We supply paint lines for wheels, brackets and street furniture, and our customers can no longer find enough sprayers. We need a floor-mounted six-axis spray painting arm, 400 a year.

1. Reach 1500 mm from the waist axis to the wrist centre. Work stands all round, so the waist must cover a full circle.
2. Payload 6 kg, with its centre of mass up to 80 mm ahead of the mounting face and 50 mm off its axis.
3. Gun mounts follow ISO 9409-1-40-4-M6. Ours centre in the 25 mm recess.
4. The three main joints turn at 130 degrees a second or more, the three wrist joints at 220 or more. The wrist bends at least 100 degrees each way.
5. The gun returns to a taught point within 0.2 mm.
6. Our cabinet gives 220 V three-phase for six servo drives, 3350 W of motors in all, and 24 V for brakes.
7. Mass 150 kg without the cabinet.
8. The foot stands on a steel plate 500 mm square, which we drill for M16 anchors.
9. Water-based paint only, outside explosion zones. Overspray and dust must stay out of drives and wiring.
10. Air at 7 bar in a 6 mm hose and eight signal wires run inside as far as the elbow. Paint hoses stay outside.
11. If power fails, the arm holds its pose. If control fails at full speed and load, the three main joints must come to rest without damage.
12. It knows its position after 30 days without power, and routine upkeep must not lose it.
13. Any cable can be changed without opening a joint.
14. Works cost about 6,000 euros without the cabinet. We won't pay for tooling that 400 a year cannot carry.

---

**What the stretched arm asks**

The worst static case is the arm straight out and level with the gun on it. I split the reach into 180 mm from waist to shoulder, 665 mm of upper arm and 656 mm from elbow to wrist centre. The last is the diagonal of a 155 mm rise and a 637 mm forearm. Together they make 1501 mm. The flange face lies 116 mm further on.

With estimated link masses and centres, the shoulder holds 9.81 × (17 × 0.30 + 14 × 0.69 + 9 × 1.15 + 3 × 1.36 + 6 × 1.52), about 376 N m. The elbow holds about 117 N m in the same way. At the bend axis the gun is 0.20 m away, so 6 × 9.81 × 0.20 plus the wrist's own weight gives about 13 N m. The roll axis sees much the same with the wrist bent square. The last axis sees 6 × 9.81 × 0.05, or 3 N m.

The 3350 W have to be shared out. A 750 W motor at the shoulder gives 2.39 × 121 × 0.8 = 231 N m, which is too little, so it gets 1500 W. Its size 42 cycloidal reducer is rated at 412 N m; a size 25 at 245 N m would fail. The elbow gets 750 W: 2.39 × 81 × 0.8 = 155 N m. The waist gets 750 W, the roll 150 W, and bend and twist 100 W each. That uses the allowance exactly. The wrist axes are rated at 25, 15 and 7 N m.

**A waist that turns fully and lets cables through**

Cables outside the waist would hang in the spray and wind up over a full turn, so they rise through the middle. That rules out a motor on the axis. The motor stands 99 mm to the rear, and its 30-tooth pinion drives a 102-tooth gear on a hollow reducer of ratio 32.5. A steel sleeve of 43 mm bore keeps the cables away from gear and grease.

The spur gears come before the reducer because of their backlash. Both gears' teeth are thinned by 0.08 mm, so 0.16 / 76.5 / 32.5 × 1617 leaves 0.10 mm at the flange. After the reducer, the same play would be over 3 mm.

A fixed stop can't give a full circle. Two 40 mm buffers and a 14 mm rib take 94 mm on a radius of 133 mm, which costs 40 degrees. So the turret's rib pushes a swinging dog, which leans 14 degrees either way onto a buffer. The waist keeps 180 degrees each way and meets its stop 2 degrees later. I estimate 265 J at that stop. The 40 × 36 × 56 polyurethane block takes about 290 J when squeezed evenly to half, but the dog squeezes its top more than its foot. The dog's pin lies 25 mm below the foot and 81 mm below the top. With the top at half, the block takes only about 0.47 × 290 = 136 J, so it must grow, and its brackets and the dog be worked out anew. Shoulder and elbow have smaller fixed buffers for an estimated 220 and 85 J. The same cautious rate is 3.6 J a cm³, so with a tenth in hand the elbow needs 1.1 × 85 / 3.6 = 26 cm³. Its blocks of 32 × 23 × 36 mm take 95 J; at 18 mm wide they would take only 75. I put the peak force at three times the mean, here 16 kN. It bends their abutments, 30 mm wide and 24 deep, at 16,000 × 18 / 2880 = 100 MPa, and A356-T6 yields at about 165.

The shoulder's blocks take only about 135 J. Before release they must grow to at least 1.1 × 220 / 3.6 = 67 cm³, and their brackets, the turret's 7 mm wall behind them and the arm's lug and stop pad must be worked out anew. All three stops are then to be tested.

**One arm on one side**

A yoke round the shoulder would need a second bearing and would enclose the motor. I hang a single hollow arm on the reducer's own main bearing. The motor then lies on the axis under a cover that comes off sideways. The elbow repeats this.

The arm is A356-T6 with 7 mm walls. Its weakest section is near the middle lid, 148 mm high and 76 mm deep. With bevels and lid opening taken off, I is about 6.6 million mm⁴. Even the shoulder's full peak torque there gives 1,029,000 × 74 / 6,600,000, about 12 MPa in bending. The wall is set by stiffness and by pouring, not by strength. Nine M10 screws on a 92 mm circle carry the torque by friction, 2.5 kN each at peak. A 4 mm steel ring keeps their heads from sinking into the aluminium.

**Wrist drives near the wrist**

Three motors behind the elbow would balance the forearm, but their nested shafts and bevel gears would fill its centre and cost more. I put each drive near its joint. The roll motor sits in the elbow box and drives a hollow strain wave reducer by belt. The 22 mm bore of its acetal sleeve passes the 15 mm plugs of the wrist leads.

A bend motor on its own axis would add its 102 mm body outside the reducer. Instead it lies across the root of the fork and drives by a belt under a cover that bulges 20 mm. The twist motor sits inside the wrist body, in line with its reducer. The far cheek's ball bearing floats, with 0.5 mm beside the trunnion's collar, so only the bend reducer locates the wrist sideways.

The tool flange has four M6 threads 8.5 mm deep. They are blind, so a long screw can't reach the reducer.

**Castings for 400 a year**

The big pieces are hollow and bossed all over. Steel dies for each would eat the cost aim at this volume, so they are sand cast and then milled, or turned in the case of the forearm tube. That asks for about 1.1 degrees of draft, 2 to 3 mm of stock on machined faces, and mouths that hold the cores. In the upper arm those mouths become the three service openings. The turret is ductile iron, for stiffness and cost. The cast links beyond the shoulder are A356, because every kilogram there loads it.

The base is A356 too. In grey iron it would weigh about 50 kg and bring the arm to 170 kg; in A356 it weighs 19 kg. The deck that carries the waist reducer is 16.5 mm thick, because 72 × 16.5³ is then a little more than the 110 × 14³ of a 14 mm iron deck. The 8 mm drum adds only about 0.02 mm of sag at the flange. The waist stop's peak is 3 × 265 / 0.020, about 40 kN. It bends a buffer's abutment at 40,000 × 37 / 19,900 = 74 MPa. The dog's pin takes about 21 kN, 12 kN of it on a seat of 12 × 8.6 mm, which makes 117 MPa. Both stay under the 165 MPa, but only for an even squeeze; the larger block needs both sums again. The foundry sets chills at the thick brackets, so that they freeze sound.

Lids, motor plates and clamp rings are laser-cut. Waist sleeve, trunnion, hub and flange are turned from C45, and the two waist gears are hobbed and case hardened. One wrist cover serves both sides. Motors, reducers, belts, seals, connectors and conduit fittings are bought.

**Cables that only twist**

The shoulder and elbow motors block their own axes, so the trunk goes round them in two conduits on the far side. Each ends in a swivel on the joint's axis, in the arm's lid. The conduits stand still with their housings, and the trunk twists inside the arm. The leads to the twist motor take the bend in a hairpin of 35 mm radius. Plugs under the hood and in the elbow divide the harness.

A lip seal closes the roll joint, V-rings close shoulder and elbow, and gaskets lie under every cover and lid. The waist's outer seam is only a labyrinth: a lip of the base stands inside the turret's skirt, and what gets past it drains from the well behind. A board on its own small lid is drilled for the holders of two lithium cells. With a diode for each, one can be changed while the other feeds the encoders; holders, cells and diodes are not modelled yet and must be added.

**Building it**

The dog and its buffers go into the base first. The waist reducer is screwed under the turret, and the two are joined to the base from below. A 4 mm steel ring keeps those screws' heads from sinking into the aluminium. Then come the sleeve, the waist motor, the shoulder drive and the arm. The elbow is built aside with both its drives. Tube and fork follow; the fork's screws are driven through four holes in its web, which are then plugged. The wrist, harness and covers come last. Three threads take lifting eyes.

**Check against the brief**

1. Reach: met, 1501 mm. The elbow stops 1.3 degrees short of straight, which costs 0.1 mm. Full circle: met, 180 degrees each way.
2. Payload: held within rated torque at every axis by estimate, but not yet shown. The shoulder is tightest, 376 of 412 N m, so its sum must be redone with weighed links and the paint hoses. Bearing life is to be tested.
3. Gun mount: met for mounts that centre in the recess. The rim is a plain 60 mm, so a mount that centres on the standard's 50 mm outside won't fit.
4. Speeds: met by gearing. The main joints reach 163, 148 and 223 degrees a second, the wrist 250, 270 and 337. Bend: met, 115 degrees each way.
5. Return within 0.2 mm: to be tested. No encoder sits on the links, so reducer wear goes unseen. The waist gears' 0.10 mm is half the allowance; the reducers' play, new and worn, must be added to it.
6. Supply: met, 3350 W at 220 V with 24 V brakes.
7. Mass: likely, but not shown. By link it is an estimated 34 + 62 + 17 + 14 + 9 + 3 = 139 kg of 150, so the first castings must be weighed.
8. Floor plate: met, the foot is 410 mm square. Its M16 anchors need hardened washers, since it is aluminium. The connectors overhang the plate by about 84 mm behind.
9. Sealing: to be tested. There is no purge or explosion protection, so solvent paint is excluded.
10. Air and signals: met, a 6 mm hose with fittings for 10 bar and eight wires; both end at the elbow lid.
11. Stops: missed at the waist and the shoulder, whose buffers are too small by the cautious sum; the model doesn't have the larger ones yet. Brakes and all three stops: to be tested. To hold the pose, the shoulder's brake needs 376 / 121 = 3.1 N m, which its maker must confirm. Roll, bend and twist are limited by software only; what an overrun does to their leads is to be worked out.
12. Position: met by calculation. One AA cell of about 2.4 Ah at 0.4 mA lasts 6000 h, against 720 h. Unplugging an encoder cable, which is a repair, loses that axis's turn count; the axis is then zeroed again at its pair of gauge holes.
13. Cable change: met by layout. Hood, lids, covers and connector plate come off, and for the twist motor's leads its whole drive is drawn out of the wrist body, with the joint itself left closed.
14. Cost: not costed. Sand castings, flat laser-cut parts, shared motor sizes and the single wrist cover serve it. The A356 base may cost more than an iron one. Castings, motors and reducers must be priced before release.

design.py (build123d, millimetres) builds the pieces and their assembly, and ends with product, the parts list, where each made piece names the folder of its shop programs. Its other words: bodies: what moves as one, the first standing still; joins: how the copies of a body hold; joints: a tree, each at 0 in the pose drawn; stops: copies that meet at the end of a range; couples: gears, screws, belts and cables; followers: pushed along until they touch; cables: drawn only; order: each copy with the way it comes from, and how far; show: about six seconds of the product at work; stands: false if it is held, hung or bolted down; mounted: what a wall, door or bench holds; pushed: stays until it is moved on; yearly: how many are made in a year; spec: the ratings, loads, sizes and flows of such a product; drives: what moves each axis; tools: tool points with their payload. Part 1 of 6:

FILE: design.py
"""Six-axis spray painting arm: 1500 mm reach, 6 kg payload."""

import math
from functools import cache
from typing import NamedTuple

from build123d import *


# ---------------------------------------------------------------- axes and pose
SHOULDER_AHEAD, SHOULDER_HIGH = 180, 515
ARM_LENGTH, ELBOW_RISE, FOREARM_LENGTH, FLANGE_REACH = 665, 155, 637, 116
ARM_LEAN, WRIST_BEND = 33, 37

# ---------------------------------------------------------------- ranges and their stops
J1_SWING, J2_FORWARD, J2_BACK, J3_DOWN, J3_UP, J5_SWING = 180, 95, 70, 85, 75, 115
OVERRUN = 2  # waist, shoulder and elbow meet a buffer this far past each end of their range
BUFFER_SCREW_IN, BUFFER_GRIP, SHELF_CLEAR = 7.5, 22, 2  # a buffer's screw and shelf lie behind its stroke
DOG_X, DOG_Z, DOG_T, DOG_FLANK, DOG_SHOULDER, DOG_HUB = 113, 166, 40, 33, 26, 14  # it swings aside, so that the waist keeps a full turn
DOG_LONG, DOG_HEAD_R, DOG_CROWN, DOG_NECK_R = 113, 15, 5, 5.5  # its round head meets the upright face of the turret's rib, and so doesn't lift the turret
DOG_STEPS = [(81, 6), (93, 23)]  # from the pin, and deep: they pass the turret's ring and the pinion's boss
DOG_PIN, DOG_PIN_PLAY, DOG_SIDE_PLAY, DOG_RIB, DOG_SHELF_Z = (12, 70), 0.2, 0.4, 14, 191
DOG_POCKET_HALF, DOG_POCKET_Z = 48, 150  # it is packed with grease
DOG_BOSS_X, DOG_BOSS_D, DOG_PIN_END, DOG_LUG_IN = 186, 28, 104, 96  # the pin goes in through the connector box, and a plug shuts it in
J2_SHELF_Y, J2_BUFFER_R, STOP_PAD_X, STOP_PAD_Y, STOP_PAD_TURN = 105, 121, 95, 128, 125
J3_SHELF_YS, J3_BUFFER_R, J3_STRIKE_X, J3_STRIKE_Y = (88, 103), 94, -66, 76
ZERO_HOLE, ZERO_HOLE_DEEP = 4, 5  # at an axis's zero, a two-pin gauge enters a pair of these across its seam
J1_ZERO, J2_ZERO, J3_ZERO = 90, 110, 5  # where those holes lie round the axis


class Block(NamedTuple):
    """A polyurethane buffer, and the thickness of the abutment behind it. Squeezed to half, it takes 3.6 to 6.7 J a cm3."""
    thick: float
    wide: float
    high: float
    abutment: float


# Stretched, at full speed and with 6 kg, links, rotor and gravity bring 265 J to the waist's stop, 220 J to the shoulder's and 85 J to the elbow's.
BLOCKS, ABUTMENT_WIDE = {"Waist": Block(40, 36, 56, 56), "Shoulder": Block(36, 26, 40, 30), "Elbow": Block(32, 23, 36, 24)}, 30

# ---------------------------------------------------------------- foundry and shop
DRAFT = math.tan(math.radians(1.1))
STOCK = 3  # on faces that are machined
LEAD_IN = 0.6
EDGE_BREAK = 0.4  # the programs take this off the cut edges that a hand meets
PLAY, TUBE_PLAY = 0.03, 0.1  # off every pilot, and off those at the ends of the forearm tube
PIN_OVER, PIN_PLAY, PIN_LEAD_IN = 0.01, 0.2, 0.4  # a dowel is ground to m6; the hole that slips over it is wider, so that the pilot alone centres
GASKET, GASKET_SET = 1, 0.8  # as cut, and as squeezed
O_RING_DEEP, O_RING_WIDE = 1.5, 2.7  # grooves for a cord of 2
PITCH = {3: 0.5, 4: 0.7, 5: 0.8, 6: 1, 8: 1.25, 10: 1.5}
CLEARANCE = {3: 3.4, 4: 4.5, 5: 5.5, 6: 6.6, 8: 9, 10: 11}
HEAD = {3: 5.5, 4: 7, 5: 8.5, 6: 10, 8: 13, 10: 16}  # ISO 4762
HEX_KEY = {3: 2.5, 4: 3, 5: 4, 6: 5, 8: 6, 10: 8}
COUNTERBORE = {3: 6.5, 4: 7.5, 5: 9.5, 6: 11, 8: 15, 10: 18}
COUNTERSINK = {4: 9, 6: 13.5}  # ISO 10642

# ---------------------------------------------------------------- base
FOOT, FOOT_TOP, FOOT_CORNER, FOOT_RELIEF, FOOT_RELIEF_WIDE = 410, 22, 50, 4, 124
ANCHOR_D, ANCHOR_FAR, ANCHOR_NEAR, ANCHOR_SPOT = 18, 178, 134, 36
DRUM_R, DRUM_TOP, DRUM_WALL, DRUM_FILLET = 177, 260, 8, 11
LIP_R, LIP_HIGH, LIP_PLAY, DRAIN_D, DRAIN_ANGLE = 171.5, 5, 1, 8, 80  # the lip stands inside the turret's skirt; what gets past it drains from the well
BOX_HALF, BOX_BACK, BOX_BOTTOM, BOX_TOP, BOX_WALL = 104, 302, 26, 255, 7
BOX_MOUTH_HALF, BOX_MOUTH_LOW, BOX_MOUTH_HIGH, BOX_RIM = 80, 46, 230, 10
FLOOR_MOUTH, FLOOR_COVER_D, FLOOR_COVER_SEAT, FLOOR_COVER_T = 292, 326, 10, 2
DECK_LOW, DECK_HIGH, DECK_BOSS_R, DECK_FACE, DECK_RIB = 165.5, 182, 92, 164, 8
BASE_CLIP_X, BASE_CLIP_Z = 124, 128

# ---------------------------------------------------------------- turret, hood and shoulder cover
TURRET_BOTTOM, TURRET_DISC_TOP, TURRET_WALL = 261, 306, 7
J1_CASE_Z, J1_RING_R, GEAR_ROOM_R, GEAR_ROOM_TOP, TURRET_DECK, J1_MOTOR_Z = 250, 116, 88, 298, 308, 312
MARK_TIP, MARK_HALF, MARK_TOP = 200, 17, 283  # the waist's zero mark
TOWER_HALF, TOWER_FRONT, TOWER_BACK = 97, -72, 242
HOOD_SEAM, HOOD_SLOPE, HOOD_HIGH, HOOD_BEVEL, HOOD_FRONT, HOOD_WALL = 499, 21, 22, 12, -68, 5
POST_R, POST_TOP, NEAR_POST, FOOT_BLEND = 13, 410, (-16, -136), 7  # tapped for lifting eyes
FAR_POST = (45, 144)  # its sling clears the upper arm
PAD_X, PAD_Z, PAD_LONG, PAD_HIGH, PAD_PITCH = 82, 388, 74, 40, (53, 16)
PAD_THREAD_DEEP, PAD_BOSS_Y = 9, -85  # blind
BARREL_HOLE = (18, 89)  # for a hose clip, from the shoulder axis
BARREL_R, BARREL_NEAR, BARREL_FAR = 109, -100, 110
LOBE_DROP, LOBE_FRONT, LOBE_CORNER = 153, 40, 24  # room for the J2 plugs, from the shoulder axis
J2_MOTOR_Y, J2_CASE_Y = 30, 60
TURRET_CLIP = (0, -50, 386)
J2_MOUTH, J3_MOUTH, MOUTH_LONG = 194, 140, 14  # the barrels' ends are this narrow, to give the V-rings a face
SHOULDER_CAP_R, SHOULDER_COVER_SIDE, SHOULDER_COVER_LONG, COVER_WALL, COVER_FOOT = 74, 47, 85, 4.5, 8
SHOULDER_POCKET, SHOULDER_POCKET_R, SHOULDER_POCKET_ANGLES = 24, 98, (0, 78, 180, 250)

# ---------------------------------------------------------------- upper arm: along it, half width, inner face, outer face
ARM_ROWS = [(0, 101, 123, 212), (70, 99, 121, 204), (140, 93, 117, 195), (225, 83, 112, 186), (350, 74, 104, 180),
            (480, 71, 94, 180), (580, 74, 89, 182), (665, 77, 88, 182)]
ARM_BEVEL, ARM_WALL, ARM_PARTING = 16, 7, 154
ROOT_FACE, ELBOW_FACE, LUG_HALF, LUG_OUT = 112, 86, 20, 14
J2_LUG, J3_LUG = (138, 104, 146), (110, 87, 127)  # tip, inner and outer face: each covers its buffer through the whole stroke
ROOT_WEB, ELBOW_WEB = 137, 107  # the clamp rings lie here
J1_RING, J2_RING, J3_RING, J5_RING = (100, 138, 4), (72, 110, 4), (56, 88, 4), (16, 37, 2)  # steel under the output screws' heads: bore, outside, thickness
EYE_BOSS_TIP, EYE_BOSS_HALF = 102, 13  # for the third lifting eye: the robot hangs with its arm upright and its forearm folded down
ROOT_LID_D, ROOT_MOUTH, ROOT_LID_Y, ARM_LID_D, ARM_MOUTH, ARM_LID_Y, ARM_MID_LID, LID_T = 166, 136, 213, 116, 90, 184, 370, 3
MID_LID_D, MID_MOUTH = 90, 66  # for the clip in the arm's waist
HOSE_HOLES = [(160, 115.5), (230, 111.5), (390, 100.5), (570, 89)]  # along the arm and on its inner face, for the paint hoses' clips
HOSE_HOLES_AHEAD = 30
HOSE_BOSS_D, HOSE_BOSS_HIGH = 12, 15  # they keep those holes blind, and are slim enough to freeze with the wall
FEED_RIB = 16  # two ribs lead the melt from the elbow hub to the doubled side, and from the eye's boss to the top lid's ring

# ---------------------------------------------------------------- elbow, from the J3 axis
ELBOW_R, ELBOW_NEAR, ELBOW_FAR, ELBOW_WALL = 82, -100, 84, 6
CASE_HALF, CASE_HIGH, CASE_BEVEL, CASE_BACK, NOSE_FACE, NOSE_R, NOSE_LONG = 74, 73, 15, 114, -122, 72.5, 9
CASE_RIM = 11  # under the lid; the melt runs round it from the gate
CASE_MOUTH = 64  # the mouth is wider in the corner where the J4 motor goes in
NECK_NEAR, NECK_FAR, NECK_FRONT = -68, 30, -107
RIB_XS, RIB_HALF, RIB_THICK, RIB_HIGH, RIB_BLEND = (-58, 74), 35, 14, 9, 6
RIB_HOLLOW = [(-6, 6), (0.5, 2)]  # height over the box and radius: the rear rib is cored out, so that it freezes with the wall
FEED_STRIP = 14  # so wide the wall is thickened from the lid's rim to each plug post, to feed it
J3_MOTOR_Y, J3_CASE_Y, J4_SEAT_X, J4_WALL_BACK, J4_PLATE_X, PLUG_PLATE_X = 8, 38, -87, -74, -31, 40
J4_POSTS, PLUG_POSTS = [(-48, -24), (24, 48)], [(53, -30), (53, 30)]  # across and above the J4 line
J4_EAR_R, J4_EAR_TRAVEL, JACK_LONG, JACK_BOSS = 9, 3, 40, 14  # the J4 motor plate turns on its first post, and a jack screw tightens the belt
ELBOW_CAP_R, ELBOW_COVER_SIDE, ELBOW_COVER_LONG, ELBOW_POCKET, ELBOW_POCKET_R = 71, 41, 54, 16, 73

# ---------------------------------------------------------------- forearm, from the wrist centre
RING_D, RING_T, RING_PCD, HUB_D, HUB_T = 136, 11, 112, 140, 9
TUBE_D, TUBE_BORE, TUBE_FILLET = 98, 86, 2
TUBE_END_T, TUBE_END_BORE, TUBE_END_PCD, TUBE_SPIGOT, SPIGOT_L = 18, 36, 54, 70, 4
FORK_END_WALL, ACCESS_THREAD, ACCESS_PITCH, ACCESS_DEEP = 16, 16, 1.5, 10  # the fork's screws are driven through four plugged holes in its web
HUB_JOURNAL, HUB_POCKET, HUB_WEB = 100, 76, 9
WRIST_R, CHEEK_HALF, CHEEK_IN, CHEEK_OUT, FORK_GAP_END, FORK_ROOT_R, FORK_END = 63, 51, 38.5, 68, 92, 60, 228
J5_SEAT_Y, J5_PAD_Y, BEARING_Y = -50, -57, 46
CHEEK_STOCK, GAP_CORNER = 2.5, 10  # the gap is milled
COVER_R, COVER_HALF, COVER_END, COVER_RAMP, COVER_RIM = 58, 48, 195, 30, 7
BULGE_R, BULGE_HALF, BULGE_FLANK, BULGE_HIGH = 40, 28, 8, 20
COVER_SPOTS = [(-50, 0), (100, 42), (100, -42), (187, 42), (187, -42)]

# ---------------------------------------------------------------- wrist, from the wrist centre along the tool
WRIST_HALF, BLOCK_HALF, BLOCK_FACE, J6_SEAT, HUMP_HIGH, HUMP_BACK, HUMP_BEVEL, WRIST_BEVEL = 37.5, 45, 60, 72, 53, -62, 9, 1.5
WRIST_WALL, WRIST_ROOM_HALF, WRIST_THROAT, J6_MOTOR_Z, J5_WEB_Y = 6, 28.5, 66, 55, -28
TRUNNION_SPIGOT, TRUNNION_BORE, TRUNNION_PCD = 42, 34, 51
TRUNNION_PLAY = 0.2  # the bearing centres the trunnion before its screws are tightened
TRUNNION_FLOAT = 0.5  # its collar stands off the bearing, so that the J5 reducer alone locates the wrist along its axis
TOOL_D, TOOL_T = 60, 13
CASE_NOTCHES, CASE_NOTCH_D, CASE_NOTCH_LONG = 8, 5, 6  # round the front of the J6 reducer
TOOL_PCD, TOOL_RECESS, TOOL_PIN = 40, 25, 6  # threads, recess and pin holes of ISO 9409-1-40-4-M6
TOOL_THREAD_DEEP, TOOL_PIN_DEEP = 8.5, 7  # blind, so that no screw of the gun reaches the reducer
TOOL_HUB, TOOL_HUB_L, TOOL_WEB = 38, 2, 5  # 6 of the recess stay free above the screw heads

# ---------------------------------------------------------------- gearing
MODULE, PINION_TEETH, GEAR_TEETH, BACKLASH = 1.5, 30, 102, 0.08
GEAR_CENTRES = MODULE * (PINION_TEETH + GEAR_TEETH) / 2
GEAR_LOW, GEAR_WIDE, GEAR_BORE, GEAR_RECESS, GEAR_DISH, GEAR_DISH_D = 279, 16, 56, 2, 6, 82
PINION_LONG, PINION_WIDE, PINION_HUB, WASHER_D, WASHER_T = 32, 20, 32, 26, 3
BELT_PITCH, BELT_WIDE = 3, 8
J4_BELT, J5_BELT = (89, 40, 60), (117, 24, 32)  # teeth of belt, motor pulley and reducer pulley
PULLEY_FACE, PULLEY_RIM, PULLEY_HUB_L, PULLEY_HUB_D, PLATE_T = 9.6, 1.2, 7, 16, 4
RATIOS = {"J1": 32.5, "J2": 121, "J3": 81, "J4": 50, "J5": 50, "J6": 50}
J1_SLEEVE_D, J1_SLEEVE_BORE, J1_SLEEVE_FLANGE, J1_SLEEVE_FLANGE_T, J1_SLEEVE_TOP = 50, 43, 78, 6, 320
J4_SLEEVE_D, J4_SLEEVE_BORE, J4_SLEEVE_FLANGE, J4_SLEEVE_FLANGE_T, J4_SLEEVE_L = 27, 22, 46, 4, 86
J1_SEAL, J4_SEAL, J5_BEARING = (50, 72, 8), (100, 120, 12), (60, 78, 10)  # bore, outside, width
J2_SEAL, J3_SEAL, V_RING_HIGH, V_RING_FITTED, V_RING_TIGHT = 190, 136, 6.5, 8, 0.2  # seats of the V-rings VL-190 and VL-140, which are 10.5 wide, with bores of 171 and 126, when free
SEAM_GROOVE_WIDE, SEAM_GROOVE_DEEP = 8, 6  # each sits in this groove of the arm, and its lip runs greased on the barrel's end


class Servo(NamedTuple):
    """An AC servo with brake and encoder. Its face is z = 0, the shaft points up, the plugs to +x."""
    frame: float
    pilot: float
    pilot_high: float
    circle: float
    screw: int
    holes: int
    flange: float
    shaft: float
    shaft_long: float
    end_screw: int
    key_long: float  # 0: the shaft has a flat
    ends: tuple  # of stator, brake and encoder, behind the face
    plug: tuple  # height, width and length
    grams: int


SERVO_1500 = Servo(130, 110, 5, 145, 8, 4, 12, 22, 55, 6, 36, (115, 160, 190), (26, 26, 28), 7800)
SERVO_750 = Servo(80, 70, 3, 90, 6, 4, 8, 19, 35, 5, 22, (85, 118, 140), (16, 18, 20), 3100)
SERVO_150 = Servo(40, 30, 2.5, 46, 4, 2, 5, 8, 25, 3, 0, (63, 95, 115), (11, 10, 16), 800)
SERVO_100 = Servo(40, 30, 2.5, 46, 4, 2, 5, 8, 25, 3, 0, (50, 82, 102), (11, 10, 16), 650)
KEY, KEY_PROUD, SHAFT_FLAT, SHAFT_SHOULDER = 6, 2.5, 0.5, 4  # DIN 6885 A 6 x 6


class Reducer(NamedTuple):
    """A reducer with its own main bearing. The flange's seat is z = 0, the output looks up."""
    flange: float
    flange_t: float
    circle: float
    screw: int
    screws: int
    pilot: float
    pilot_long: float
    body: float
    body_top: float
    output: float
    output_top: float
    output_circle: float
    output_screw: int
    output_screws: int
    output_deep: float
    bore: float


RV_50C = Reducer(222, 20, 204, 10, 8, 182, 10, 182, 58, 150, 64, 120, 10, 9, 20, 52)
RV_42 = Reducer(159, 16, 148, 6, 16, 136, 12, 136, 50, 118, 58, 92, 10, 9, 20, 22)
RV_25 = Reducer(133, 12, 123, 5, 16, 113, 10, 110, 44, 94, 52, 72, 8, 9, 17, 18)
WAVE_25 = Reducer(115, 9, 102, 4, 12, 90, 27.5, 90, 20, 76, 21, 57, 4, 12, 6, 36)
WAVE_17 = Reducer(79, 7, 71, 4, 6, 56, 5, 63, 17.5, 38, 24, 27, 5, 6, 9, 12)
WAVE_14 = Reducer(73, 10, 65, 4, 8, 38, 2, 56, 30, 40, 29, 17, 4, 6, 8, 8)
J1_TUBE_TOP, J1_TUBE_FLANGE, J1_TUBE_PCD = -31, 84, 70  # the J1 reducer's input tube
J4_INPUT_END, J4_INPUT_D, J4_INPUT_PCD, J4_INPUT_BORE, J4_PULLEY_RECESS = -35.5, 42, 35.5, 29, 2

# ---------------------------------------------------------------- connector plate and battery board: across and high on the plate
PANEL_T, PANEL_LAP = 3, 15
POWER_AT, ENCODER_AT, USER_AT, AIR_AT, BOARD_AT = (0, -68), (22, -8), (-62, 2), (-62, -26), (0, 57)
HATCH, HATCH_LAP = (116, 52), 10  # the battery board comes out on a lid of its own
HAN_24B, HAN_16B, HAN_ROWS, HAN_CUT = (130, 112), (103, 86), 32, 35  # screw pitch and cut-out of EN 175301-801 housings
BOARD, BOARD_CORNER, BOARD_PITCH, BOARD_T, STANDOFF, BATTERY_PLUG_AT = (110, 46), 3, (100, 36), 1.6, 10, (46, 0)
CELL_X, CELL_Y, CELL_LONG, HOLDER_PEG, HOLDER_PEG_D = -38, 12, 52, (2.75, 6), 2.65  # two AA holders
LID_USER_AT, LID_AIR_AT, USER_THREAD, AIR_THREAD = (-30, -4), (-30, -38), 16, 14

# ---------------------------------------------------------------- harness
WRIST_POWER, SMALL_POWER, J1_POWER, J2_POWER, SIGNAL, AIR, EARTH = 4.5, 6, 7, 9, 4.5, 6, 3.5  # the cables' diameters
TRUNK_D, TRUNK_BEND, MAIN_BEND, TURRET_BEND, WRIST_BEND_R, FIXED_BEND = 21.2, 56, 75, 44, 35, 38  # the trunk in its braided sleeve, and the radii of the bundles
SERVICE_X, SERVICE_HALF, SERVICE_LOW, SERVICE_TOP = 222, 46, 170, 225  # a loop in the connector box lets the plate be drawn off and laid aside
EARTH_DROP_Y, EARTH_LOW = -56, 84  # the base's earth lead lies outermost in that loop and crosses under the bundle, so that it is the last to come taut
RISER_Y, RISER_TOP, HAIRPIN_X, HAIRPIN_Y = 48, 410, 140, 55  # where the trunk gathers under the hood, and where the J6 leads turn in the far cheek
WRIST_LEADS = {"J5 power": SMALL_POWER, "J5 encoder": SIGNAL, "J6 power": WRIST_POWER, "J6 encoder": SIGNAL}
LEAD_LANES = {"J5 power": (0, -3.6), "J5 encoder": (-4.8, 0), "J6 power": (0, 3.6), "J6 encoder": (4.8, 0)}  # through the forearm
TRUNNION_LANES = {"J6 power": (-2.3, 1), "J6 encoder": (2.3, -1)}
GROMMET_D, GROMMET_LONG, GROMMET_SHORT, GROMMET_RIM, GROMMET_TIGHT = 34, 10, 6, 2, 0.8
SOCKET_R, SOCKET_ANGLES, SOCKET_HIGH, PLUG_D, PLUG_LONG = 42, {"J6 encoder": -25, "J5 power": 10, "J6 power": 45, "J5 encoder": 80}, 13, 15, 30  # round the J4 line on the plug plate
BRACKET_AT, BRACKET_HALF, BRACKET_TOP, BRACKET_DROP, BRACKET_BEND, BRACKET_K = (0, -38, 467), 52, 33, 43, 3, 0.38  # under the hood; the arm's leads plug into it
BRACKET_FEET, BRACKET_FOOT_WIDE = [(-38, 24), (44, 36)], 14  # across, and behind the plate
BRACKET_ROWS, BRACKET_MIDDLE, BRACKET_PITCH = [("J3 encoder", "user", "J4 encoder"), ("J5 power", "J3 power", "J4 power", "J6 power"), ("J5 encoder", "air", "J6 encoder")], -4, (24, 21)
CONDUIT_D, CONDUIT_BORE, CONDUIT_WALL, CONDUIT_BEND, CUFF_D, CUFF_LONG = 34.5, 29, 1.2, 50, 41, 22  # NW 29: it leads the trunk round the far side of shoulder and elbow
SWIVEL_THREAD, SWIVEL_HEX, SWIVEL_D, SWIVEL_RISE, SWIVEL_BEND, SWIVEL_BEHIND = 40, 46, 34, 6, 36, 10  # on each of the two axes, in the arm's lid
PORT_FLANGE, PORT_FLANGE_T, PORT_PITCH, PORT_PAD, PORT_BORE, PORT_SPIGOT = 50, 4, 38, 54, 36, 16  # the conduit's other end
J2_PORT_AT, J3_PORT_AT = (-15, 105, 350), (0, 83, 146)  # on the turret, and on the elbow box
BOW_LEAN, BOW_LONG = 60, 160  # the elbow's conduit bows backward, away from the spray


# ================================================================ frames
def sin(degrees):
    return math.sin(math.radians(degrees))


def cos(degrees):
    return math.cos(math.radians(degrees))


WAYS = {"+x": (1, 0, 0), "-x": (-1, 0, 0), "+y": (0, 1, 0), "-y": (0, -1, 0), "+z": (0, 0, 1), "-z": (0, 0, -1)}


def facing(way, at=(0, 0, 0), frame=Plane.XY, turn=0):
    """The plane through a point of a frame that looks along one of the frame's axes."""
    own = Plane(origin=at, x_dir=(0, 1, 0) if way[1] == "x" else (1, 0, 0), z_dir=WAYS[way])
    return Plane(frame.location * own.location * Rot(0, 0, turn))


def radial(frame, angle, r, z):
    """The plane that looks outward from a frame's axis."""
    return facing("+x", (r, 0, z), facing("+z", frame=frame, turn=angle))


def seen_from(frame, plane):
    return Plane(frame.location.inverse() * plane.location)


def ring(d, count, start=0):
    return [(d / 2 * cos(start + 360 * k / count), d / 2 * sin(start + 360 * k / count)) for k in range(count)]


def corners(wide, high, at=(0, 0)):
    return [(at[0] + a * wide / 2, at[1] + b * high / 2) for a, b in ((1, 1), (-1, 1), (-1, -1), (1, -1))]


def belt_centres(teeth, small, large):
    r1, r2, centres = small * BELT_PITCH / math.tau, large * BELT_PITCH / math.tau, teeth * BELT_PITCH / 3
    for _ in range(20):
        slant = math.asin((r2 - r1) / centres)
        centres = (teeth * BELT_PITCH - r1 * (math.pi - 2 * slant) - r2 * (math.pi + 2 * slant)) / (2 * math.cos(slant))
    return centres


J4_CENTRES, J5_CENTRES = belt_centres(*J4_BELT), belt_centres(*J5_BELT)

WORLD = Plane.XY
SHOULDER = facing("+z", (-SHOULDER_AHEAD, 0, SHOULDER_HIGH))
ARM = Plane(origin=SHOULDER.origin, x_dir=(sin(ARM_LEAN), 0, cos(ARM_LEAN)), z_dir=(0, 1, 0))
ELBOW = facing("+z", ARM.from_local_coords((ARM_LENGTH, 0, 0)))
FORK = facing("+z", (-FOREARM_LENGTH, 0, ELBOW_RISE), ELBOW)
WRIST = Plane(origin=FORK.origin, x_dir=(-sin(WRIST_BEND), 0, cos(WRIST_BEND)), z_dir=(-cos(WRIST_BEND), 0, -sin(WRIST_BEND)))

HOOD_SEAT = Plane(origin=(0, 0, HOOD_SEAM), x_dir=(cos(HOOD_SLOPE), 0, -sin(HOOD_SLOPE)), z_dir=(sin(HOOD_SLOPE), 0, cos(HOOD_SLOPE)))
HOOD = HOOD_SEAT.offset(GASKET_SET)
SHOULDER_SEAT, ELBOW_SEAT = facing("-y", (0, BARREL_NEAR, 0), SHOULDER), facing("-y", (0, ELBOW_NEAR, 0), ELBOW)
SHOULDER_COVER, ELBOW_COVER = SHOULDER_SEAT.offset(GASKET_SET), ELBOW_SEAT.offset(GASKET_SET)
PANEL_SEAT = facing("+x", (BOX_BACK, 0, (BOX_MOUTH_LOW + BOX_MOUTH_HIGH) / 2))
PANEL = PANEL_SEAT.offset(GASKET_SET)
BATTERY_SEAT = facing("+z", (*BOARD_AT, PANEL_T), PANEL)
BATTERY_LID = BATTERY_SEAT.offset(GASKET_SET)
BATTERY_BOARD = facing("-z", (0, 0, -STANDOFF), BATTERY_LID)
FLOOR_SEAT = facing("-z", (0, 0, FLOOR_COVER_SEAT))
FLOOR_COVER = FLOOR_SEAT.offset(GASKET_SET)
ROOT_LID = ARM.offset(ROOT_LID_Y)
MID_LID, TOP_LID = [facing("+z", (x, 0, ARM_LID_Y), ARM) for x in (ARM_MID_LID, ARM_LENGTH)]
ELBOW_LID_SEAT = facing("+x", (CASE_BACK, 0, ELBOW_RISE), ELBOW)
ELBOW_LID = ELBOW_LID_SEAT.offset(GASKET_SET)
PLUG_PLATE = facing("+x", (PLUG_PLATE_X, 0, ELBOW_RISE), ELBOW)
WRIST_COVER_SEATS = [facing("-y", (0, -CHEEK_OUT, 0), FORK), facing("+y", (0, CHEEK_OUT, 0), FORK)]
WRIST_COVERS = [seat.offset(GASKET_SET) for seat in WRIST_COVER_SEATS]

J1_UNIT = facing("-z", (0, 0, J1_CASE_Z))
J1_MOTOR = facing("-z", (GEAR_CENTRES, 0, J1_MOTOR_Z), turn=180)
J1_GEAR = facing("+z", (0, 0, GEAR_LOW))
J1_ROTOR = facing("+z", frame=J1_MOTOR, turn=180 / PINION_TEETH)  # a gap of the pinion faces the gear
J1_PINION = J1_ROTOR.offset(SHAFT_SHOULDER)
J1_SLEEVE = facing("+z", (0, 0, DECK_FACE))
J2_UNIT = facing("+y", (0, J2_CASE_Y, 0), SHOULDER)
J2_MOTOR = facing("+y", (0, J2_MOTOR_Y, 0), SHOULDER, turn=67.5)
J3_UNIT = facing("+y", (0, J3_CASE_Y, 0), ELBOW)
J3_MOTOR = facing("+y", (0, J3_MOTOR_Y, 0), ELBOW, turn=-45)  # its plugs lie between two bosses of the cover
J4_UNIT = facing("-x", (J4_SEAT_X, 0, ELBOW_RISE), ELBOW)
J4_PLATE = facing("+x", (J4_PLATE_X, 0, ELBOW_RISE), ELBOW, turn=135)
J4_MOTOR = facing("-z", (J4_CENTRES, 0, PLATE_T), J4_PLATE, turn=135)
J4_HUB = J4_UNIT.offset(WAVE_25.output_top)
HUB_FACE = J4_SEAT_X - WAVE_25.output_top - NOSE_FACE + 1 + HUB_T  # above the J4 output
TUBE = J4_HUB.offset(HUB_FACE)
TUBE_LONG = FOREARM_LENGTH - FORK_END + NOSE_FACE - 1 - HUB_T
J4_SLEEVE = facing("-z", (0, 0, HUB_WEB), J4_HUB)
FORK_GROMMET, PLATE_GROMMET = facing("+x", (FORK_END - FORK_END_WALL, 0, 0), FORK), facing("-z", (0, 0, PANEL_T), PLUG_PLATE, 180)
J5_UNIT = facing("+y", (0, J5_SEAT_Y - WAVE_17.flange_t, 0), FORK)
J5_PLATE = facing("-y", (J5_CENTRES, J5_PAD_Y, 0), FORK)
J5_MOTOR = J5_PLATE
PULLEY_WIDE = PULLEY_FACE + 2 * PULLEY_RIM
J4_DRIVE = facing("+z", (0, 0, J4_SEAT_X - J4_INPUT_END - J4_PULLEY_RECESS + PULLEY_WIDE / 2 - J4_PLATE_X), J4_PLATE)  # the middle plane of the belt
J5_DRIVE = facing("+y", (0, J5_PAD_Y - SERVO_100.shaft_long + PULLEY_WIDE / 2, 0), FORK)
TRUNNION = facing("+y", (0, WRIST_HALF, 0), WRIST)
BEARING = facing("+y", (0, BEARING_Y, 0), FORK)
BEARING_CAP = BEARING.offset(J5_BEARING[2])
J6_HOUSING = WRIST.offset(BLOCK_FACE)
J6_MOTOR = WRIST.offset(J6_MOTOR_Z)
J6_UNIT = WRIST.offset(J6_SEAT)
TOOL = WRIST.offset(FLANGE_REACH - TOOL_T)
J2_AXIS, J3_AXIS, J4_LINE = facing("+y", frame=SHOULDER), facing("+y"), facing("+x", (0, 0, ELBOW_RISE))  # the last two in the elbow housing
BRACKET = facing("+y", BRACKET_AT)
PORTS = {"Shoulder": facing("+y", J2_PORT_AT), "Elbow": facing("+y", J3_PORT_AT, ELBOW)}
CONDUIT_CORNERS = {"Shoulder": [PORTS["Shoulder"].origin], "Elbow": [ELBOW.from_local_coords((BOW_LONG * sin(BOW_LEAN), 0, BOW_LONG * cos(BOW_LEAN))), PORTS["Elbow"].origin]}  # seen along the axis
# A swivel's frame lies on the arm's lid, and x points along its conduit.
SWIVELS = {joint: Plane(origin=lid.offset(GASKET_SET + LID_T).origin, x_dir=(CONDUIT_CORNERS[joint][0] - lid.origin).project_to_plane(Plane.XZ), z_dir=lid.z_dir) for joint, lid in zip(PORTS, (ROOT_LID, TOP_LID))}

# A buffer's frame lies in the middle of the foot of its struck face, and x points to its abutment.
J2_RANGE, J3_RANGE = [-ARM_LEAN - J2_FORWARD, J2_BACK - ARM_LEAN], [ARM_LEAN - J3_DOWN, ARM_LEAN + J3_UP]
ARM_AT_J2_STOPS = [facing("+z", frame=ARM, turn=end + way * OVERRUN) for end, way in zip(J2_RANGE, (-1, 1))]
ARM_AT_J3_STOPS = [facing("+z", (ARM_LENGTH, 0, 0), ARM, -end - way * OVERRUN) for end, way in zip(J3_RANGE, (-1, 1))]
BUFFERS = {
    "Waist": [facing("+z", (DOG_X + BLOCKS["Waist"].wide / 2, side * DOG_FLANK, DOG_SHELF_Z), turn=90 * side) for side in (1, -1)],
    "Shoulder": [facing("+z", (-LUG_HALF, -J2_BUFFER_R, J2_SHELF_Y), ARM_AT_J2_STOPS[0], 180), facing("+z", (STOP_PAD_X, STOP_PAD_Y, J2_SHELF_Y), ARM_AT_J2_STOPS[1], STOP_PAD_TURN)],
    "Elbow": [facing("+z", (LUG_HALF, -J3_BUFFER_R, J3_SHELF_YS[0]), ARM_AT_J3_STOPS[0]), facing("+z", (J3_STRIKE_X, J3_STRIKE_Y, J3_SHELF_YS[1]), ARM_AT_J3_STOPS[1], 90)],
}
# The dog lies flat on one buffer when the turret's rib meets the other side of its head.
RIB_FACE = ((DOG_X + DOG_T) * sin(OVERRUN) + DOG_RIB / 2) / cos(OVERRUN)
DOG_SWING = math.degrees(math.asin((RIB_FACE + DOG_HEAD_R) / DOG_LONG))
DOG_AXIS = facing("+x", (0, 0, DOG_Z))
DOG = facing("+z", (0, 0, DOG_X), DOG_AXIS, -DOG_SWING)


# ================================================================ outlines and drafted solids
def tangents(knots, inset=0.0):
    """An outline runs anticlockwise round knots (x, y, r) like a belt; r < 0 is a hollow. For each knot: where it is met, its middle, where it is left."""
    knots = [(x, y, r - inset) for x, y, r in knots]
    outward = []
    for (x0, y0, r0), (x1, y1, r1) in zip(knots, knots[1:] + knots[:1]):
        outward.append(math.atan2(y1 - y0, x1 - x0) - math.acos((r0 - r1) / math.hypot(x1 - x0, y1 - y0)))
    arcs = []
    for k, (x, y, r) in enumerate(knots):
        start = outward[k - 1]
        sweep = (outward[k] - start) % math.tau - (math.tau if r < 0 else 0)
        arcs.append([(x + r * math.cos(start + sweep * part), y + r * math.sin(start + sweep * part)) for part in (0, 0.5, 1)])
    return arcs


def outline(knots, inset=0.0):
    if len(knots) == 1:
        x, y, r = knots[0]
        return Face(Wire.make_circle(r - inset, Plane(origin=(x, y, 0))))
    arcs = tangents(knots, inset)
    edges = [edge for arc, following in zip(arcs, arcs[1:] + arcs[:1]) for edge in (Edge.make_three_point_arc(*arc), Edge.make_line(arc[2], following[0]))]
    return Face(Wire(edges))


def rounded(points, radius):
    """The knots of an anticlockwise polygon whose corners have that radius, or their own as a third number."""
    knots = []
    for before, (x, y, *own), after in zip(points[-1:] + points[:-1], points, points[1:] + points[:1]):
        a, b = (Vector(x, y) - Vector(*before[:2])).normalized(), (Vector(*after[:2]) - Vector(x, y)).normalized()
        r, turn = own[0] if own else radius, a.cross(b).Z
        centre = Vector(x, y) + (b - a) * (r / abs(turn))
        knots.append((centre.X, centre.Y, math.copysign(r, turn)))
    return knots


def oblong(x0, x1, y0, y1, radius):
    return rounded([(x0, y0), (x1, y0), (x1, y1), (x0, y1)], radius)


def widened(knots, by):
    return [(x, y, r + by) for x, y, r in knots]


def keyhole(r, half, end, corner, hollow):
    """A circle about the origin with a tail along +x, joined by hollows."""
    x = math.sqrt((r + hollow + 0.05) ** 2 - (half + hollow) ** 2)
    return [(0, 0, r), (x, -half - hollow, -hollow), (end - corner, corner - half, corner), (end - corner, half - corner, corner), (x, half + hollow, -hollow)]


def stack(plane, levels):
    """A solid through outlines (height, knots, inset)."""
    return Solid.make_loft([plane.offset(z).location * outline(knots, inset).outer_wire() for z, knots, inset in levels], ruled=True)


def drafted(knots, low, high, plane=Plane.XY, inset=0.0, parting=0.0):
    """An outline drawn from low to high that narrows away from the parting."""
    heights = [low, parting, high] if low < parting < high else [low, high]
    return stack(plane, [(z, knots, inset + DRAFT * abs(z - parting)) for z in heights])


def across(knots, near, far, inset=0.0):
    """An outline in x and z, drawn from y = near to far, with draft from y = 0."""
    return drafted(knots, -far, -near, Plane.XZ, inset)


def straight(knots, low, high, plane=Plane.XY, inset=0.0):
    return Solid.extrude(plane.offset(low).location * outline(knots, inset), plane.z_dir * (high - low))


def rod(d, low, high, plane=Plane.XY, at=(0, 0)):
    return straight([(*at, d / 2)], low, high, plane)


def turned(profile, plane=Plane.XY):
    """A solid of revolution about the plane's normal. A corner is (r, z), or (r, z, radius)."""
    face = Face(Wire.make_polygon([(r, 0, z) for r, z, *_ in profile]))
    for r, z, *radius in profile:
        if radius:
            face = face.fillet_2d(radius[0], [min(face.vertices(), key=lambda v: math.hypot(v.X - r, v.Z - z))])
    return plane.location * Solid.revolve(face, 360, Axis.Z)


def softened(solid, radius, axis, *ends):
    """Rounds the edges of a solid's lowest (0) or highest (-1) face along an axis."""
    return solid.fillet(radius, [edge for end in ends for edge in solid.faces().sort_by(axis)[end].edges()])


def buffer_bracket(block, frame, foot):
    """The shelf that a buffer is screwed to, and the abutment behind it; both rise from foot."""
    half, back = max(block.wide + 2, ABUTMENT_WIDE) / 2, block.thick + block.abutment
    with BuildPart() as bracket:
        add(drafted(oblong(block.thick / 2 + SHELF_CLEAR, back - 1, 0.5 - half, half - 0.5, 4), foot, 0, frame, DRAFT * foot, foot))
        add(drafted(oblong(block.thick, back, -half, half, 3), foot, block.high, frame, DRAFT * foot, foot))
    return bracket.part


def common(solid, *others):
    for other in others:
        solid = Compound(solid.intersect(other).solids())
    return solid


# ================================================================ machined features
class Holes(NamedTuple):
    """Like holes, sunk from a plane. kind: drill, flat, ream or tap. countersink: the diameter of a 90 degree mouth."""
    plane: Plane
    spots: list
    d: float
    depth: float
    kind: str = "drill"
    through: bool = True
    pitch: float = 0
    countersink: float = 0

    @property
    def lead(self):
        return self.pitch or PITCH[self.d]

    @property
    def core(self):
        """The drill that goes first."""
        return round(self.d - self.lead if self.kind == "tap" else self.d - 0.2 * (self.kind == "ream"), 2)

    @property
    def drilled(self):
        """How deep that drill's full diameter goes in a blind hole."""
        return self.depth + (2 * self.lead if self.kind == "tap" else 0.5 * (self.kind == "ream"))

    def solids(self):
        r = self.d / 2
        profile = [(0, 0), (r, 0), (r, -self.depth), (0, -self.depth)]
        if self.kind != "flat" and not self.through:
            step = [(self.core / 2, -self.depth), (self.core / 2, -self.drilled)] * (self.kind != "drill")
            profile[3:] = [*step, (0, -self.drilled - self.core / 2 * math.tan(math.radians(20 if self.kind == "tap" else 31)))]
        if self.countersink:
            profile[1:2] = [(self.countersink / 2, 0), (r, r - self.countersink / 2)]
        one = turned(profile)
        return [self.plane.location * Pos(x, y) * one for x, y in self.spots]

    def threads(self):
        return [{"male": False, "d": self.d, "pitch": self.lead, "from": self.plane.from_local_coords((x, y, 0)), "to": self.plane.from_local_coords((x, y, -self.depth))} for x, y in self.spots]


class Seat(NamedTuple):
    """A round recess that rises from its floor. cored: the hole that the blank has there. fit: it locates a part, and has a lead-in."""
    floor: Plane
    d: float
    high: float
    cored: float = 0
    fit: bool = False

    def solids(self):
        r = self.d / 2
        mouth = [(r, self.high - LEAD_IN), (r + LEAD_IN, self.high)] if self.fit else [(r, self.high)]
        return [turned([(0, 0), (r, 0), *mouth, (0, self.high)], self.floor)]


class Groove(NamedTuple):
    """A ring-shaped recess that rises from its floor. fit: its inner wall carries a part, and has a lead-in."""
    floor: Plane
    inner: float
    outer: float
    high: float
    fit: bool = False

    def solids(self):
        r = self.inner / 2
        mouth = [(r - LEAD_IN, self.high), (r, self.high - LEAD_IN)] if self.fit else [(r, self.high)]
        return [turned([(r, 0), (self.outer / 2, 0), (self.outer / 2, self.high), *mouth], self.floor)]


class Flat(NamedTuple):
    """A milled face: all that stands above the plane inside the outline goes."""
    plane: Plane
    knots: list
    high: float = 10

    def solids(self):
        return [straight(self.knots, 0, self.high, self.plane)]


def machine(features):
    """Cuts holes, seats and faces out of the part that is being built."""
    for feature in features:
        add(feature.solids(), mode=Mode.SUBTRACT)


class Screws(NamedTuple):
    """A pattern of screws whose heads bear on seat; their thread begins grip below it."""
    seat: Plane
    spots: list
    size: int
    length: int
    grip: float
    standard: str = "ISO4762"

    def places(self):
        return [self.seat.location * Pos(x, y) for x, y in self.spots]

    def clear(self, frame):
        return Holes(seen_from(frame, self.seat), self.spots, CLEARANCE[self.size], self.grip, countersink=COUNTERSINK[self.size] if self.standard == "ISO10642" else 0)

    def sunk(self, frame, depth):
        return Holes(seen_from(frame, self.seat.offset(depth)), self.spots, COUNTERBORE[self.size], depth, "flat", False)

    def tapped(self, frame, through=0):
        depth = through or math.ceil(self.length - self.grip + 1.5 * PITCH[self.size])
        return Holes(seen_from(frame, self.seat.offset(-self.grip)), self.spots, self.size, depth, "tap", bool(through))


class Dowel(NamedTuple):
    """A pin that clocks two parts: it is pressed deep into the one under the plane, and the other slips over it once its pilot has entered. The screws carry the torque."""
    plane: Plane
    d: int
    long: int
    deep: float

    def pressed(self, frame):
        return Holes(seen_from(frame, self.plane), [(0, 0)], self.d, self.deep, "ream", False)

    def slipped(self, frame):
        d = self.d + PIN_PLAY
        return Holes(seen_from(frame, facing("-z", frame=self.plane)), [(0, 0)], d, self.long - self.deep + 1, through=False, countersink=round(d + 2 * PIN_LEAD_IN, 1))


def zero_hole(plane, through=False, countersink=0):
    return Holes(plane, [(0, 0)], ZERO_HOLE, ZERO_HOLE_DEEP, "ream", through, countersink=countersink)


def case_screws(unit, frame, length):
    return Screws(frame.offset(unit.flange_t), ring(unit.circle, unit.screws, 180 / unit.screws), unit.screw, length, unit.flange_t)


def output_screws(unit, frame, length, grip):
    return Screws(frame.offset(unit.output_top + grip), ring(unit.output_circle, unit.output_screws), unit.output_screw, length, grip)


def motor_screws(servo, frame, length):
    return Screws(facing("-z", (0, 0, -servo.flange), frame), ring(servo.circle, servo.holes, 45), servo.screw, length, servo.flange)


def end_screw(servo, frame, length, grip):
    return Screws(frame.offset(servo.shaft_long + grip), [(0, 0)], servo.end_screw, length, grip)


def lid_screws(seat, spots, size, length, thick):
    return Screws(seat.offset(GASKET_SET + thick), spots, size, length, GASKET_SET + thick, "ISO7380")


def clip_screw(foot, spot):
    return Screws(foot.offset(CLIP_LEGS), [spot], 5, 10, CLIP_LEGS)


# ================================================================ fastenings
CLIP_LEGS, CLIP_BAND, CLIP_WIDE = 2, 2, 12  # rubber-lined P-clips
MAIN_CLIP, ARM_CLIP, WRIST_CLIP, ARM_CLIP_Y = 30, 21.5, 10, 120
BASE_CLIP_AT = facing("-z", (BASE_CLIP_X, 0, BASE_CLIP_Z), turn=90)
TURRET_CLIP_AT = facing("+z", TURRET_CLIP, turn=180)
ARM_CLIP_AT = facing("+z", (ARM_MID_LID, 0, ARM_CLIP_Y), ARM, turn=90)
WRIST_CLIP_AT = facing("+y", (84, 53, -29), FORK, turn=-90)


def clip_reach(d):
    return d / 2 + CLIP_BAND + 6


EARTH_AT, ARM_EARTH_AT = facing("-z", (68, 48, DECK_FACE), turn=-30), facing("+z", (-22, -16, ROOT_WEB), ARM)
PANEL_HALF_WIDE, PANEL_HALF_HIGH = BOX_MOUTH_HALF + PANEL_LAP, (BOX_MOUTH_HIGH - BOX_MOUTH_LOW) / 2 + PANEL_LAP
PANEL_SPOTS = [(a * (PANEL_HALF_WIDE - 8), b * (PANEL_HALF_HIGH - 8)) for a in (-1, 0, 1) for b in (-1, 0, 1) if a or b]
HOOD_SPOTS = [(x, side * y) for x, y in ((-54, 85), (130, 88), (240, 42)) for side in (1, -1)]
ELBOW_LID_SPOTS = [(a * u, b * v) for u, v in ((68.5, 38), (38, 67.5)) for a in (-1, 1) for b in (-1, 1)]
J4_POST_SPOTS = [tuple(J4_PLATE.to_local_coords(ELBOW.from_local_coords((J4_PLATE_X, y, ELBOW_RISE + z))))[:2] for y, z in J4_POSTS]
J5_POST_SPOTS = [(0, 32), (0, -32)]
J1_CARRIER_Z, J2_OUTPUT_Y, J3_OUTPUT_Y = J1_CASE_Z - RV_50C.output_top, J2_CASE_Y + RV_42.output_top, J3_CASE_Y + RV_25.output_top
J5_OUTPUT_Y = J5_SEAT_Y - WAVE_17.flange_t + WAVE_17.output_top
TRUNNION_LONG = BEARING_Y + J5_BEARING[2] - WRIST_HALF
J2_GEAR_WEB, J3_GEAR_WEB, J6_CAM_WEB, J4_PULLEY_WEB, CAP_T = 25, 30, 5, PULLEY_WIDE - J4_PULLEY_RECESS, 2

JACK_END_Y = J4_POSTS[1][0] + J4_EAR_R + JACK_LONG
HATCH_SPOTS = [(a * (HATCH[0] + HATCH_LAP) / 2, b * (HATCH[1] + HATCH_LAP) / 2) for a in (-1, 0, 1) for b in (-1, 1)]

# All screws go in with medium-strength thread locker; the cap screws are class 12.9.
SCREWS = {
    "J1 case screw": case_screws(RV_50C, J1_UNIT, 35),
    "J1 carrier screw": output_screws(RV_50C, J1_UNIT, 45, J1_CARRIER_Z - DECK_FACE + J1_RING[2]),
    "Centre gear screw": Screws(J1_GEAR.offset(GEAR_WIDE - GEAR_DISH), ring(J1_TUBE_PCD, 6), 5, 16, GEAR_WIDE - GEAR_DISH - GEAR_RECESS),
    "J1 motor screw": motor_screws(SERVO_750, J1_MOTOR, 16),
    "Pinion screw": end_screw(SERVO_750, J1_MOTOR, 16, SHAFT_SHOULDER + PINION_LONG + WASHER_T - SERVO_750.shaft_long),
    "J1 sleeve screw": Screws(facing("-z", (0, 0, -J1_SLEEVE_FLANGE_T), J1_SLEEVE), ring(68, 4, 45), 4, 14, J1_SLEEVE_FLANGE_T),
    "Floor cover screw": lid_screws(FLOOR_SEAT, ring(310, 12, 15), 5, 12, FLOOR_COVER_T),
    "Connector plate screw": lid_screws(PANEL_SEAT, PANEL_SPOTS, 5, 12, PANEL_T),
    "Connector screw": Screws(PANEL.offset(PANEL_T + 4), corners(HAN_24B[0], HAN_ROWS, POWER_AT) + corners(HAN_16B[0], HAN_ROWS, ENCODER_AT), 4, 14, 4 + PANEL_T),
    "Battery lid screw": lid_screws(BATTERY_SEAT, HATCH_SPOTS, 4, 8, PANEL_T),
    "Standoff screw": Screws(BATTERY_LID.offset(PANEL_T), corners(*BOARD_PITCH), 3, 6, PANEL_T),
    "Board screw": Screws(BATTERY_BOARD.offset(BOARD_T), corners(*BOARD_PITCH), 3, 6, BOARD_T),
    "Earth screw": Screws(EARTH_AT.offset(1), [(0, 0)], 5, 10, 1),
    "Base clip screw": clip_screw(BASE_CLIP_AT, (clip_reach(MAIN_CLIP), 0)),
    "Turret clip screw": clip_screw(TURRET_CLIP_AT, (clip_reach(MAIN_CLIP), 0)),
    "Hood screw": Screws(HOOD.offset(6), HOOD_SPOTS, 5, 14, 6 + GASKET_SET),

    "J2 case screw": case_screws(RV_42, J2_UNIT, 25),
    "J2 motor screw": motor_screws(SERVO_1500, J2_MOTOR, 25),
    "J2 gear screw": end_screw(SERVO_1500, J2_MOTOR, 35, J2_GEAR_WEB),
    "J2 output screw": output_screws(RV_42, J2_UNIT, 40, ROOT_WEB + J2_RING[2] - J2_OUTPUT_Y),
    "Arm earth screw": Screws(ARM_EARTH_AT.offset(1), [(0, 0)], 5, 10, 1),
    "Shoulder cover screw": Screws(SHOULDER_COVER.offset(COVER_FOOT), [(SHOULDER_POCKET_R * cos(a), SHOULDER_POCKET_R * sin(a)) for a in SHOULDER_POCKET_ANGLES], 6, 18, COVER_FOOT + GASKET_SET),
    "Root lid screw": lid_screws(ROOT_LID, ring((ROOT_LID_D + ROOT_MOUTH) / 2, 6, 30), 4, 10, LID_T),
    "Middle lid screw": lid_screws(MID_LID, ring((MID_LID_D + MID_MOUTH) / 2, 6, 30), 4, 10, LID_T),
    "Top lid screw": lid_screws(TOP_LID, ring((ARM_LID_D + ARM_MOUTH) / 2, 6, 30 - ARM_LEAN), 4, 10, LID_T),
    "Arm clip screw": clip_screw(ARM_CLIP_AT, (clip_reach(ARM_CLIP), 0)),
    **{f"{joint} port screw": Screws(port.offset(PORT_FLANGE_T), corners(PORT_PITCH, PORT_PITCH), 5, 12, PORT_FLANGE_T) for joint, port in PORTS.items()},
    "Bracket screw": Screws(facing("-y", (0, BRACKET_DROP - PANEL_T, 0), BRACKET), [(x, -behind) for x, behind in BRACKET_FEET], 5, 10, PANEL_T),
    "J3 case screw": case_screws(RV_25, J3_UNIT, 20),
    "J3 motor screw": motor_screws(SERVO_750, J3_MOTOR, 18),
    "J3 gear screw": end_screw(SERVO_750, J3_MOTOR, 40, J3_GEAR_WEB),
    "J3 output screw": output_screws(RV_25, J3_UNIT, 35, ELBOW_WEB + J3_RING[2] - J3_OUTPUT_Y),
    "Elbow cover screw": Screws(ELBOW_COVER.offset(COVER_FOOT), ring(2 * ELBOW_POCKET_R, 4), 5, 18, COVER_FOOT + GASKET_SET),
    "J4 case screw": case_screws(WAVE_25, J4_UNIT, 16),
    "J4 pulley screw": Screws(facing("-z", (0, 0, J4_INPUT_END - J4_PULLEY_WEB), J4_UNIT), ring(J4_INPUT_PCD, 6), 3, 16, J4_PULLEY_WEB),
    "J4 motor screw": motor_screws(SERVO_150, J4_MOTOR, 10),
    "J4 plate screw": Screws(J4_PLATE.offset(PLATE_T), J4_POST_SPOTS, 5, 12, PLATE_T),
    "Plug plate screw": Screws(PLUG_PLATE.offset(PANEL_T), PLUG_POSTS, 4, 10, PANEL_T),
    "Jack screw": Screws(facing("+y", (J4_PLATE_X + PLATE_T / 2, JACK_END_Y, ELBOW_RISE + J4_POSTS[1][1]), ELBOW), [(0, 0)], 5, JACK_LONG, JACK_END_Y - CASE_HALF, "ISO4026"),
    "Elbow lid screw": lid_screws(ELBOW_LID_SEAT, ELBOW_LID_SPOTS, 4, 10, LID_T),
    "J4 output screw": output_screws(WAVE_25, J4_UNIT, 14, HUB_WEB),
    "J4 sleeve screw": Screws(J4_HUB.offset(HUB_WEB + J4_SLEEVE_FLANGE_T), ring(38, 3, 15), 3, 8, J4_SLEEVE_FLANGE_T),
    "Ring screw": Screws(TUBE.offset(RING_T), ring(RING_PCD, 12), 4, 16, RING_T, "ISO10642"),  # countersunk, since no counterbore reaches along the tube
    "Fork screw": Screws(facing("-z", frame=FORK_GROMMET), ring(TUBE_END_PCD, 4, 45), 6, 30, FORK_END_WALL + SPIGOT_L, "ISO10642"),
    "J5 case screw": Screws(facing("-z", frame=J5_UNIT), ring(WAVE_17.circle, WAVE_17.screws, 30), 4, 16, WAVE_17.flange_t),
    "J5 output screw": output_screws(WAVE_17, J5_UNIT, 14, J5_WEB_Y + J5_RING[2] - J5_OUTPUT_Y),
    "J5 motor screw": motor_screws(SERVO_100, J5_MOTOR, 10),
    "J5 plate screw": Screws(J5_PLATE.offset(PLATE_T), J5_POST_SPOTS, 4, 12, PLATE_T),
    "Trunnion screw": Screws(TRUNNION.offset(TRUNNION_LONG), ring(TRUNNION_PCD, 6), 4, 25, TRUNNION_LONG),
    "Bearing cap screw": Screws(BEARING_CAP.offset(CAP_T), ring(90, 4, 45), 4, 10, CAP_T),
    "Wrist clip screw": clip_screw(WRIST_CLIP_AT, (clip_reach(WRIST_CLIP), 0)),
    "Near cover screw": Screws(WRIST_COVERS[0].offset(2.5), COVER_SPOTS, 4, 10, 2.5 + GASKET_SET),
    "Far cover screw": Screws(WRIST_COVERS[1].offset(2.5), COVER_SPOTS, 4, 10, 2.5 + GASKET_SET),
    "J6 housing screw": Screws(J6_HOUSING.offset(7.5), corners(79, 62) + corners(58, 62), 4, 14, 7.5),
    "J6 motor screw": motor_screws(SERVO_100, J6_MOTOR, 12),
    "J6 case screw": case_screws(WAVE_14, J6_UNIT, 16),
    "J6 cam screw": end_screw(SERVO_100, J6_MOTOR, 10, J6_CAM_WEB),
    "Tool flange screw": output_screws(WAVE_14, J6_UNIT, 10, TOOL_WEB),
}
BUFFER_SCREWS = {joint: [Screws(frame.offset(BUFFER_GRIP), [(BLOCKS[joint].thick - BUFFER_SCREW_IN, 0)], 6, 30, BUFFER_GRIP) for frame in frames] for joint, frames in BUFFERS.items()}


def buffer_threads(joint, frame):
    return {f"buffer thread {k + 1}": screw.tapped(frame) for k, screw in enumerate(BUFFER_SCREWS[joint])}


def between(frame, d, angle, z):
    return facing("+z", (d / 2 * cos(angle), d / 2 * sin(angle), z), frame)


# One dowel clocks each link on its reducer's output, and each end of the forearm tube
OUTPUT_DOWELS = {unit: Dowel(between(Plane.XY, circle or unit.output_circle, angle, unit.output_top), *pin) for unit, circle, angle, pin in (
    (RV_50C, 0, 20, (8, 18, 14)), (RV_42, 0, 20, (8, 18, 14)), (RV_25, 0, 20, (6, 14, 11)), (WAVE_25, 0, 45, (4, 10, 7.5)), (WAVE_17, 0, 30, (3, 8, 5)), (WAVE_14, 31, 90, (3, 8, 5.5)))}
UNITS = {"J1": (RV_50C, J1_UNIT), "J2": (RV_42, J2_UNIT), "J3": (RV_25, J3_UNIT), "J4": (WAVE_25, J4_UNIT), "J5": (WAVE_17, J5_UNIT), "J6": (WAVE_14, J6_UNIT)}
DOWELS = {**{f"{joint} dowel": OUTPUT_DOWELS[unit]._replace(plane=Plane(frame.location * OUTPUT_DOWELS[unit].plane.location)) for joint, (unit, frame) in UNITS.items()},
          "Ring dowel": Dowel(between(TUBE, RING_PCD, 15, 0), 4, 10, 6.5),
          "Fork dowel": Dowel(between(TUBE, TUBE_END_PCD, 0, TUBE_LONG - SPIGOT_L), 5, 12, 9)}

# Grease goes in on one side of each RV reducer, through the ways in its carrier, and out on the other side; DIN 906 plugs M10 x 1 shut the ports
PLUG_THREAD, PLUG_PITCH, PLUG_DEEP, GREASE_BORE, GREASE_RIB, J1_GREASE_STEP = 10, 1, 8, 6, 16, 85
J1_GREASE, J2_GREASE, J3_GREASE = (100, 174), (-45, 42), (22.5, 22)  # the side ports: round the axis, and along it
GREASE_WAYS = {RV_50C: (78, 5, -J1_GREASE[0]), RV_42: (48, 6, 0), RV_25: (40, 5, 0)}  # three in each carrier: their circle, bore and first angle
GREASE_PORTS = {"J1": [radial(WORLD, J1_GREASE[0], DRUM_R + DRAFT * (DRUM_TOP - J1_GREASE[1] + PLUG_THREAD), J1_GREASE[1]), facing("+z", (44, 48, J1_MOTOR_Z))],
                "J2": [J2_UNIT.offset(ROOT_WEB - J2_CASE_Y), radial(J2_AXIS, J2_GREASE[0], BARREL_R - DRAFT * J2_GREASE[1], J2_GREASE[1])],
                "J3": [J3_UNIT.offset(ELBOW_WEB - J3_CASE_Y), radial(facing("+y", frame=ELBOW), J3_GREASE[0], ELBOW_R - DRAFT * J3_GREASE[1], J3_GREASE[1])]}


def grease_port(port, frame, through=0):
    return Holes(seen_from(frame, port), [(0, 0)], PLUG_THREAD, through or PLUG_DEEP + 2, "tap", bool(through), PLUG_PITCH)


def grease_bore(port, frame, depth):
    return Holes(seen_from(frame, port), [(0, 0)], GREASE_BORE, depth, through=False)


def grease_rib(axis, angle, inner, outer, low, high):
    return straight(oblong(inner, outer, -GREASE_RIB / 2, GREASE_RIB / 2, 2), low, high, facing("+z", frame=axis, turn=angle))


PORT_KNOTS = rounded(corners(PORT_PAD, PORT_PAD), 8)


def port_pad(port, foot):
    return drafted(PORT_KNOTS, foot, STOCK, port, parting=foot)


def port_cuts(joint, frame, wall):
    port = seen_from(frame, PORTS[joint])
    return {"port face": Flat(port, widened(PORT_KNOTS, 1), STOCK + 1), "port bore": Seat(port.offset(-wall), PORT_BORE, wall, PORT_BORE - 2 * STOCK), "port threads": SCREWS[f"{joint} port screw"].tapped(frame)}


# ================================================================ base
def drum_radius(z):
    return DRUM_R + DRAFT * (DRUM_TOP - z)


FOOT_KNOTS = oblong(-FOOT / 2, FOOT / 2, -FOOT / 2, FOOT / 2, FOOT_CORNER)
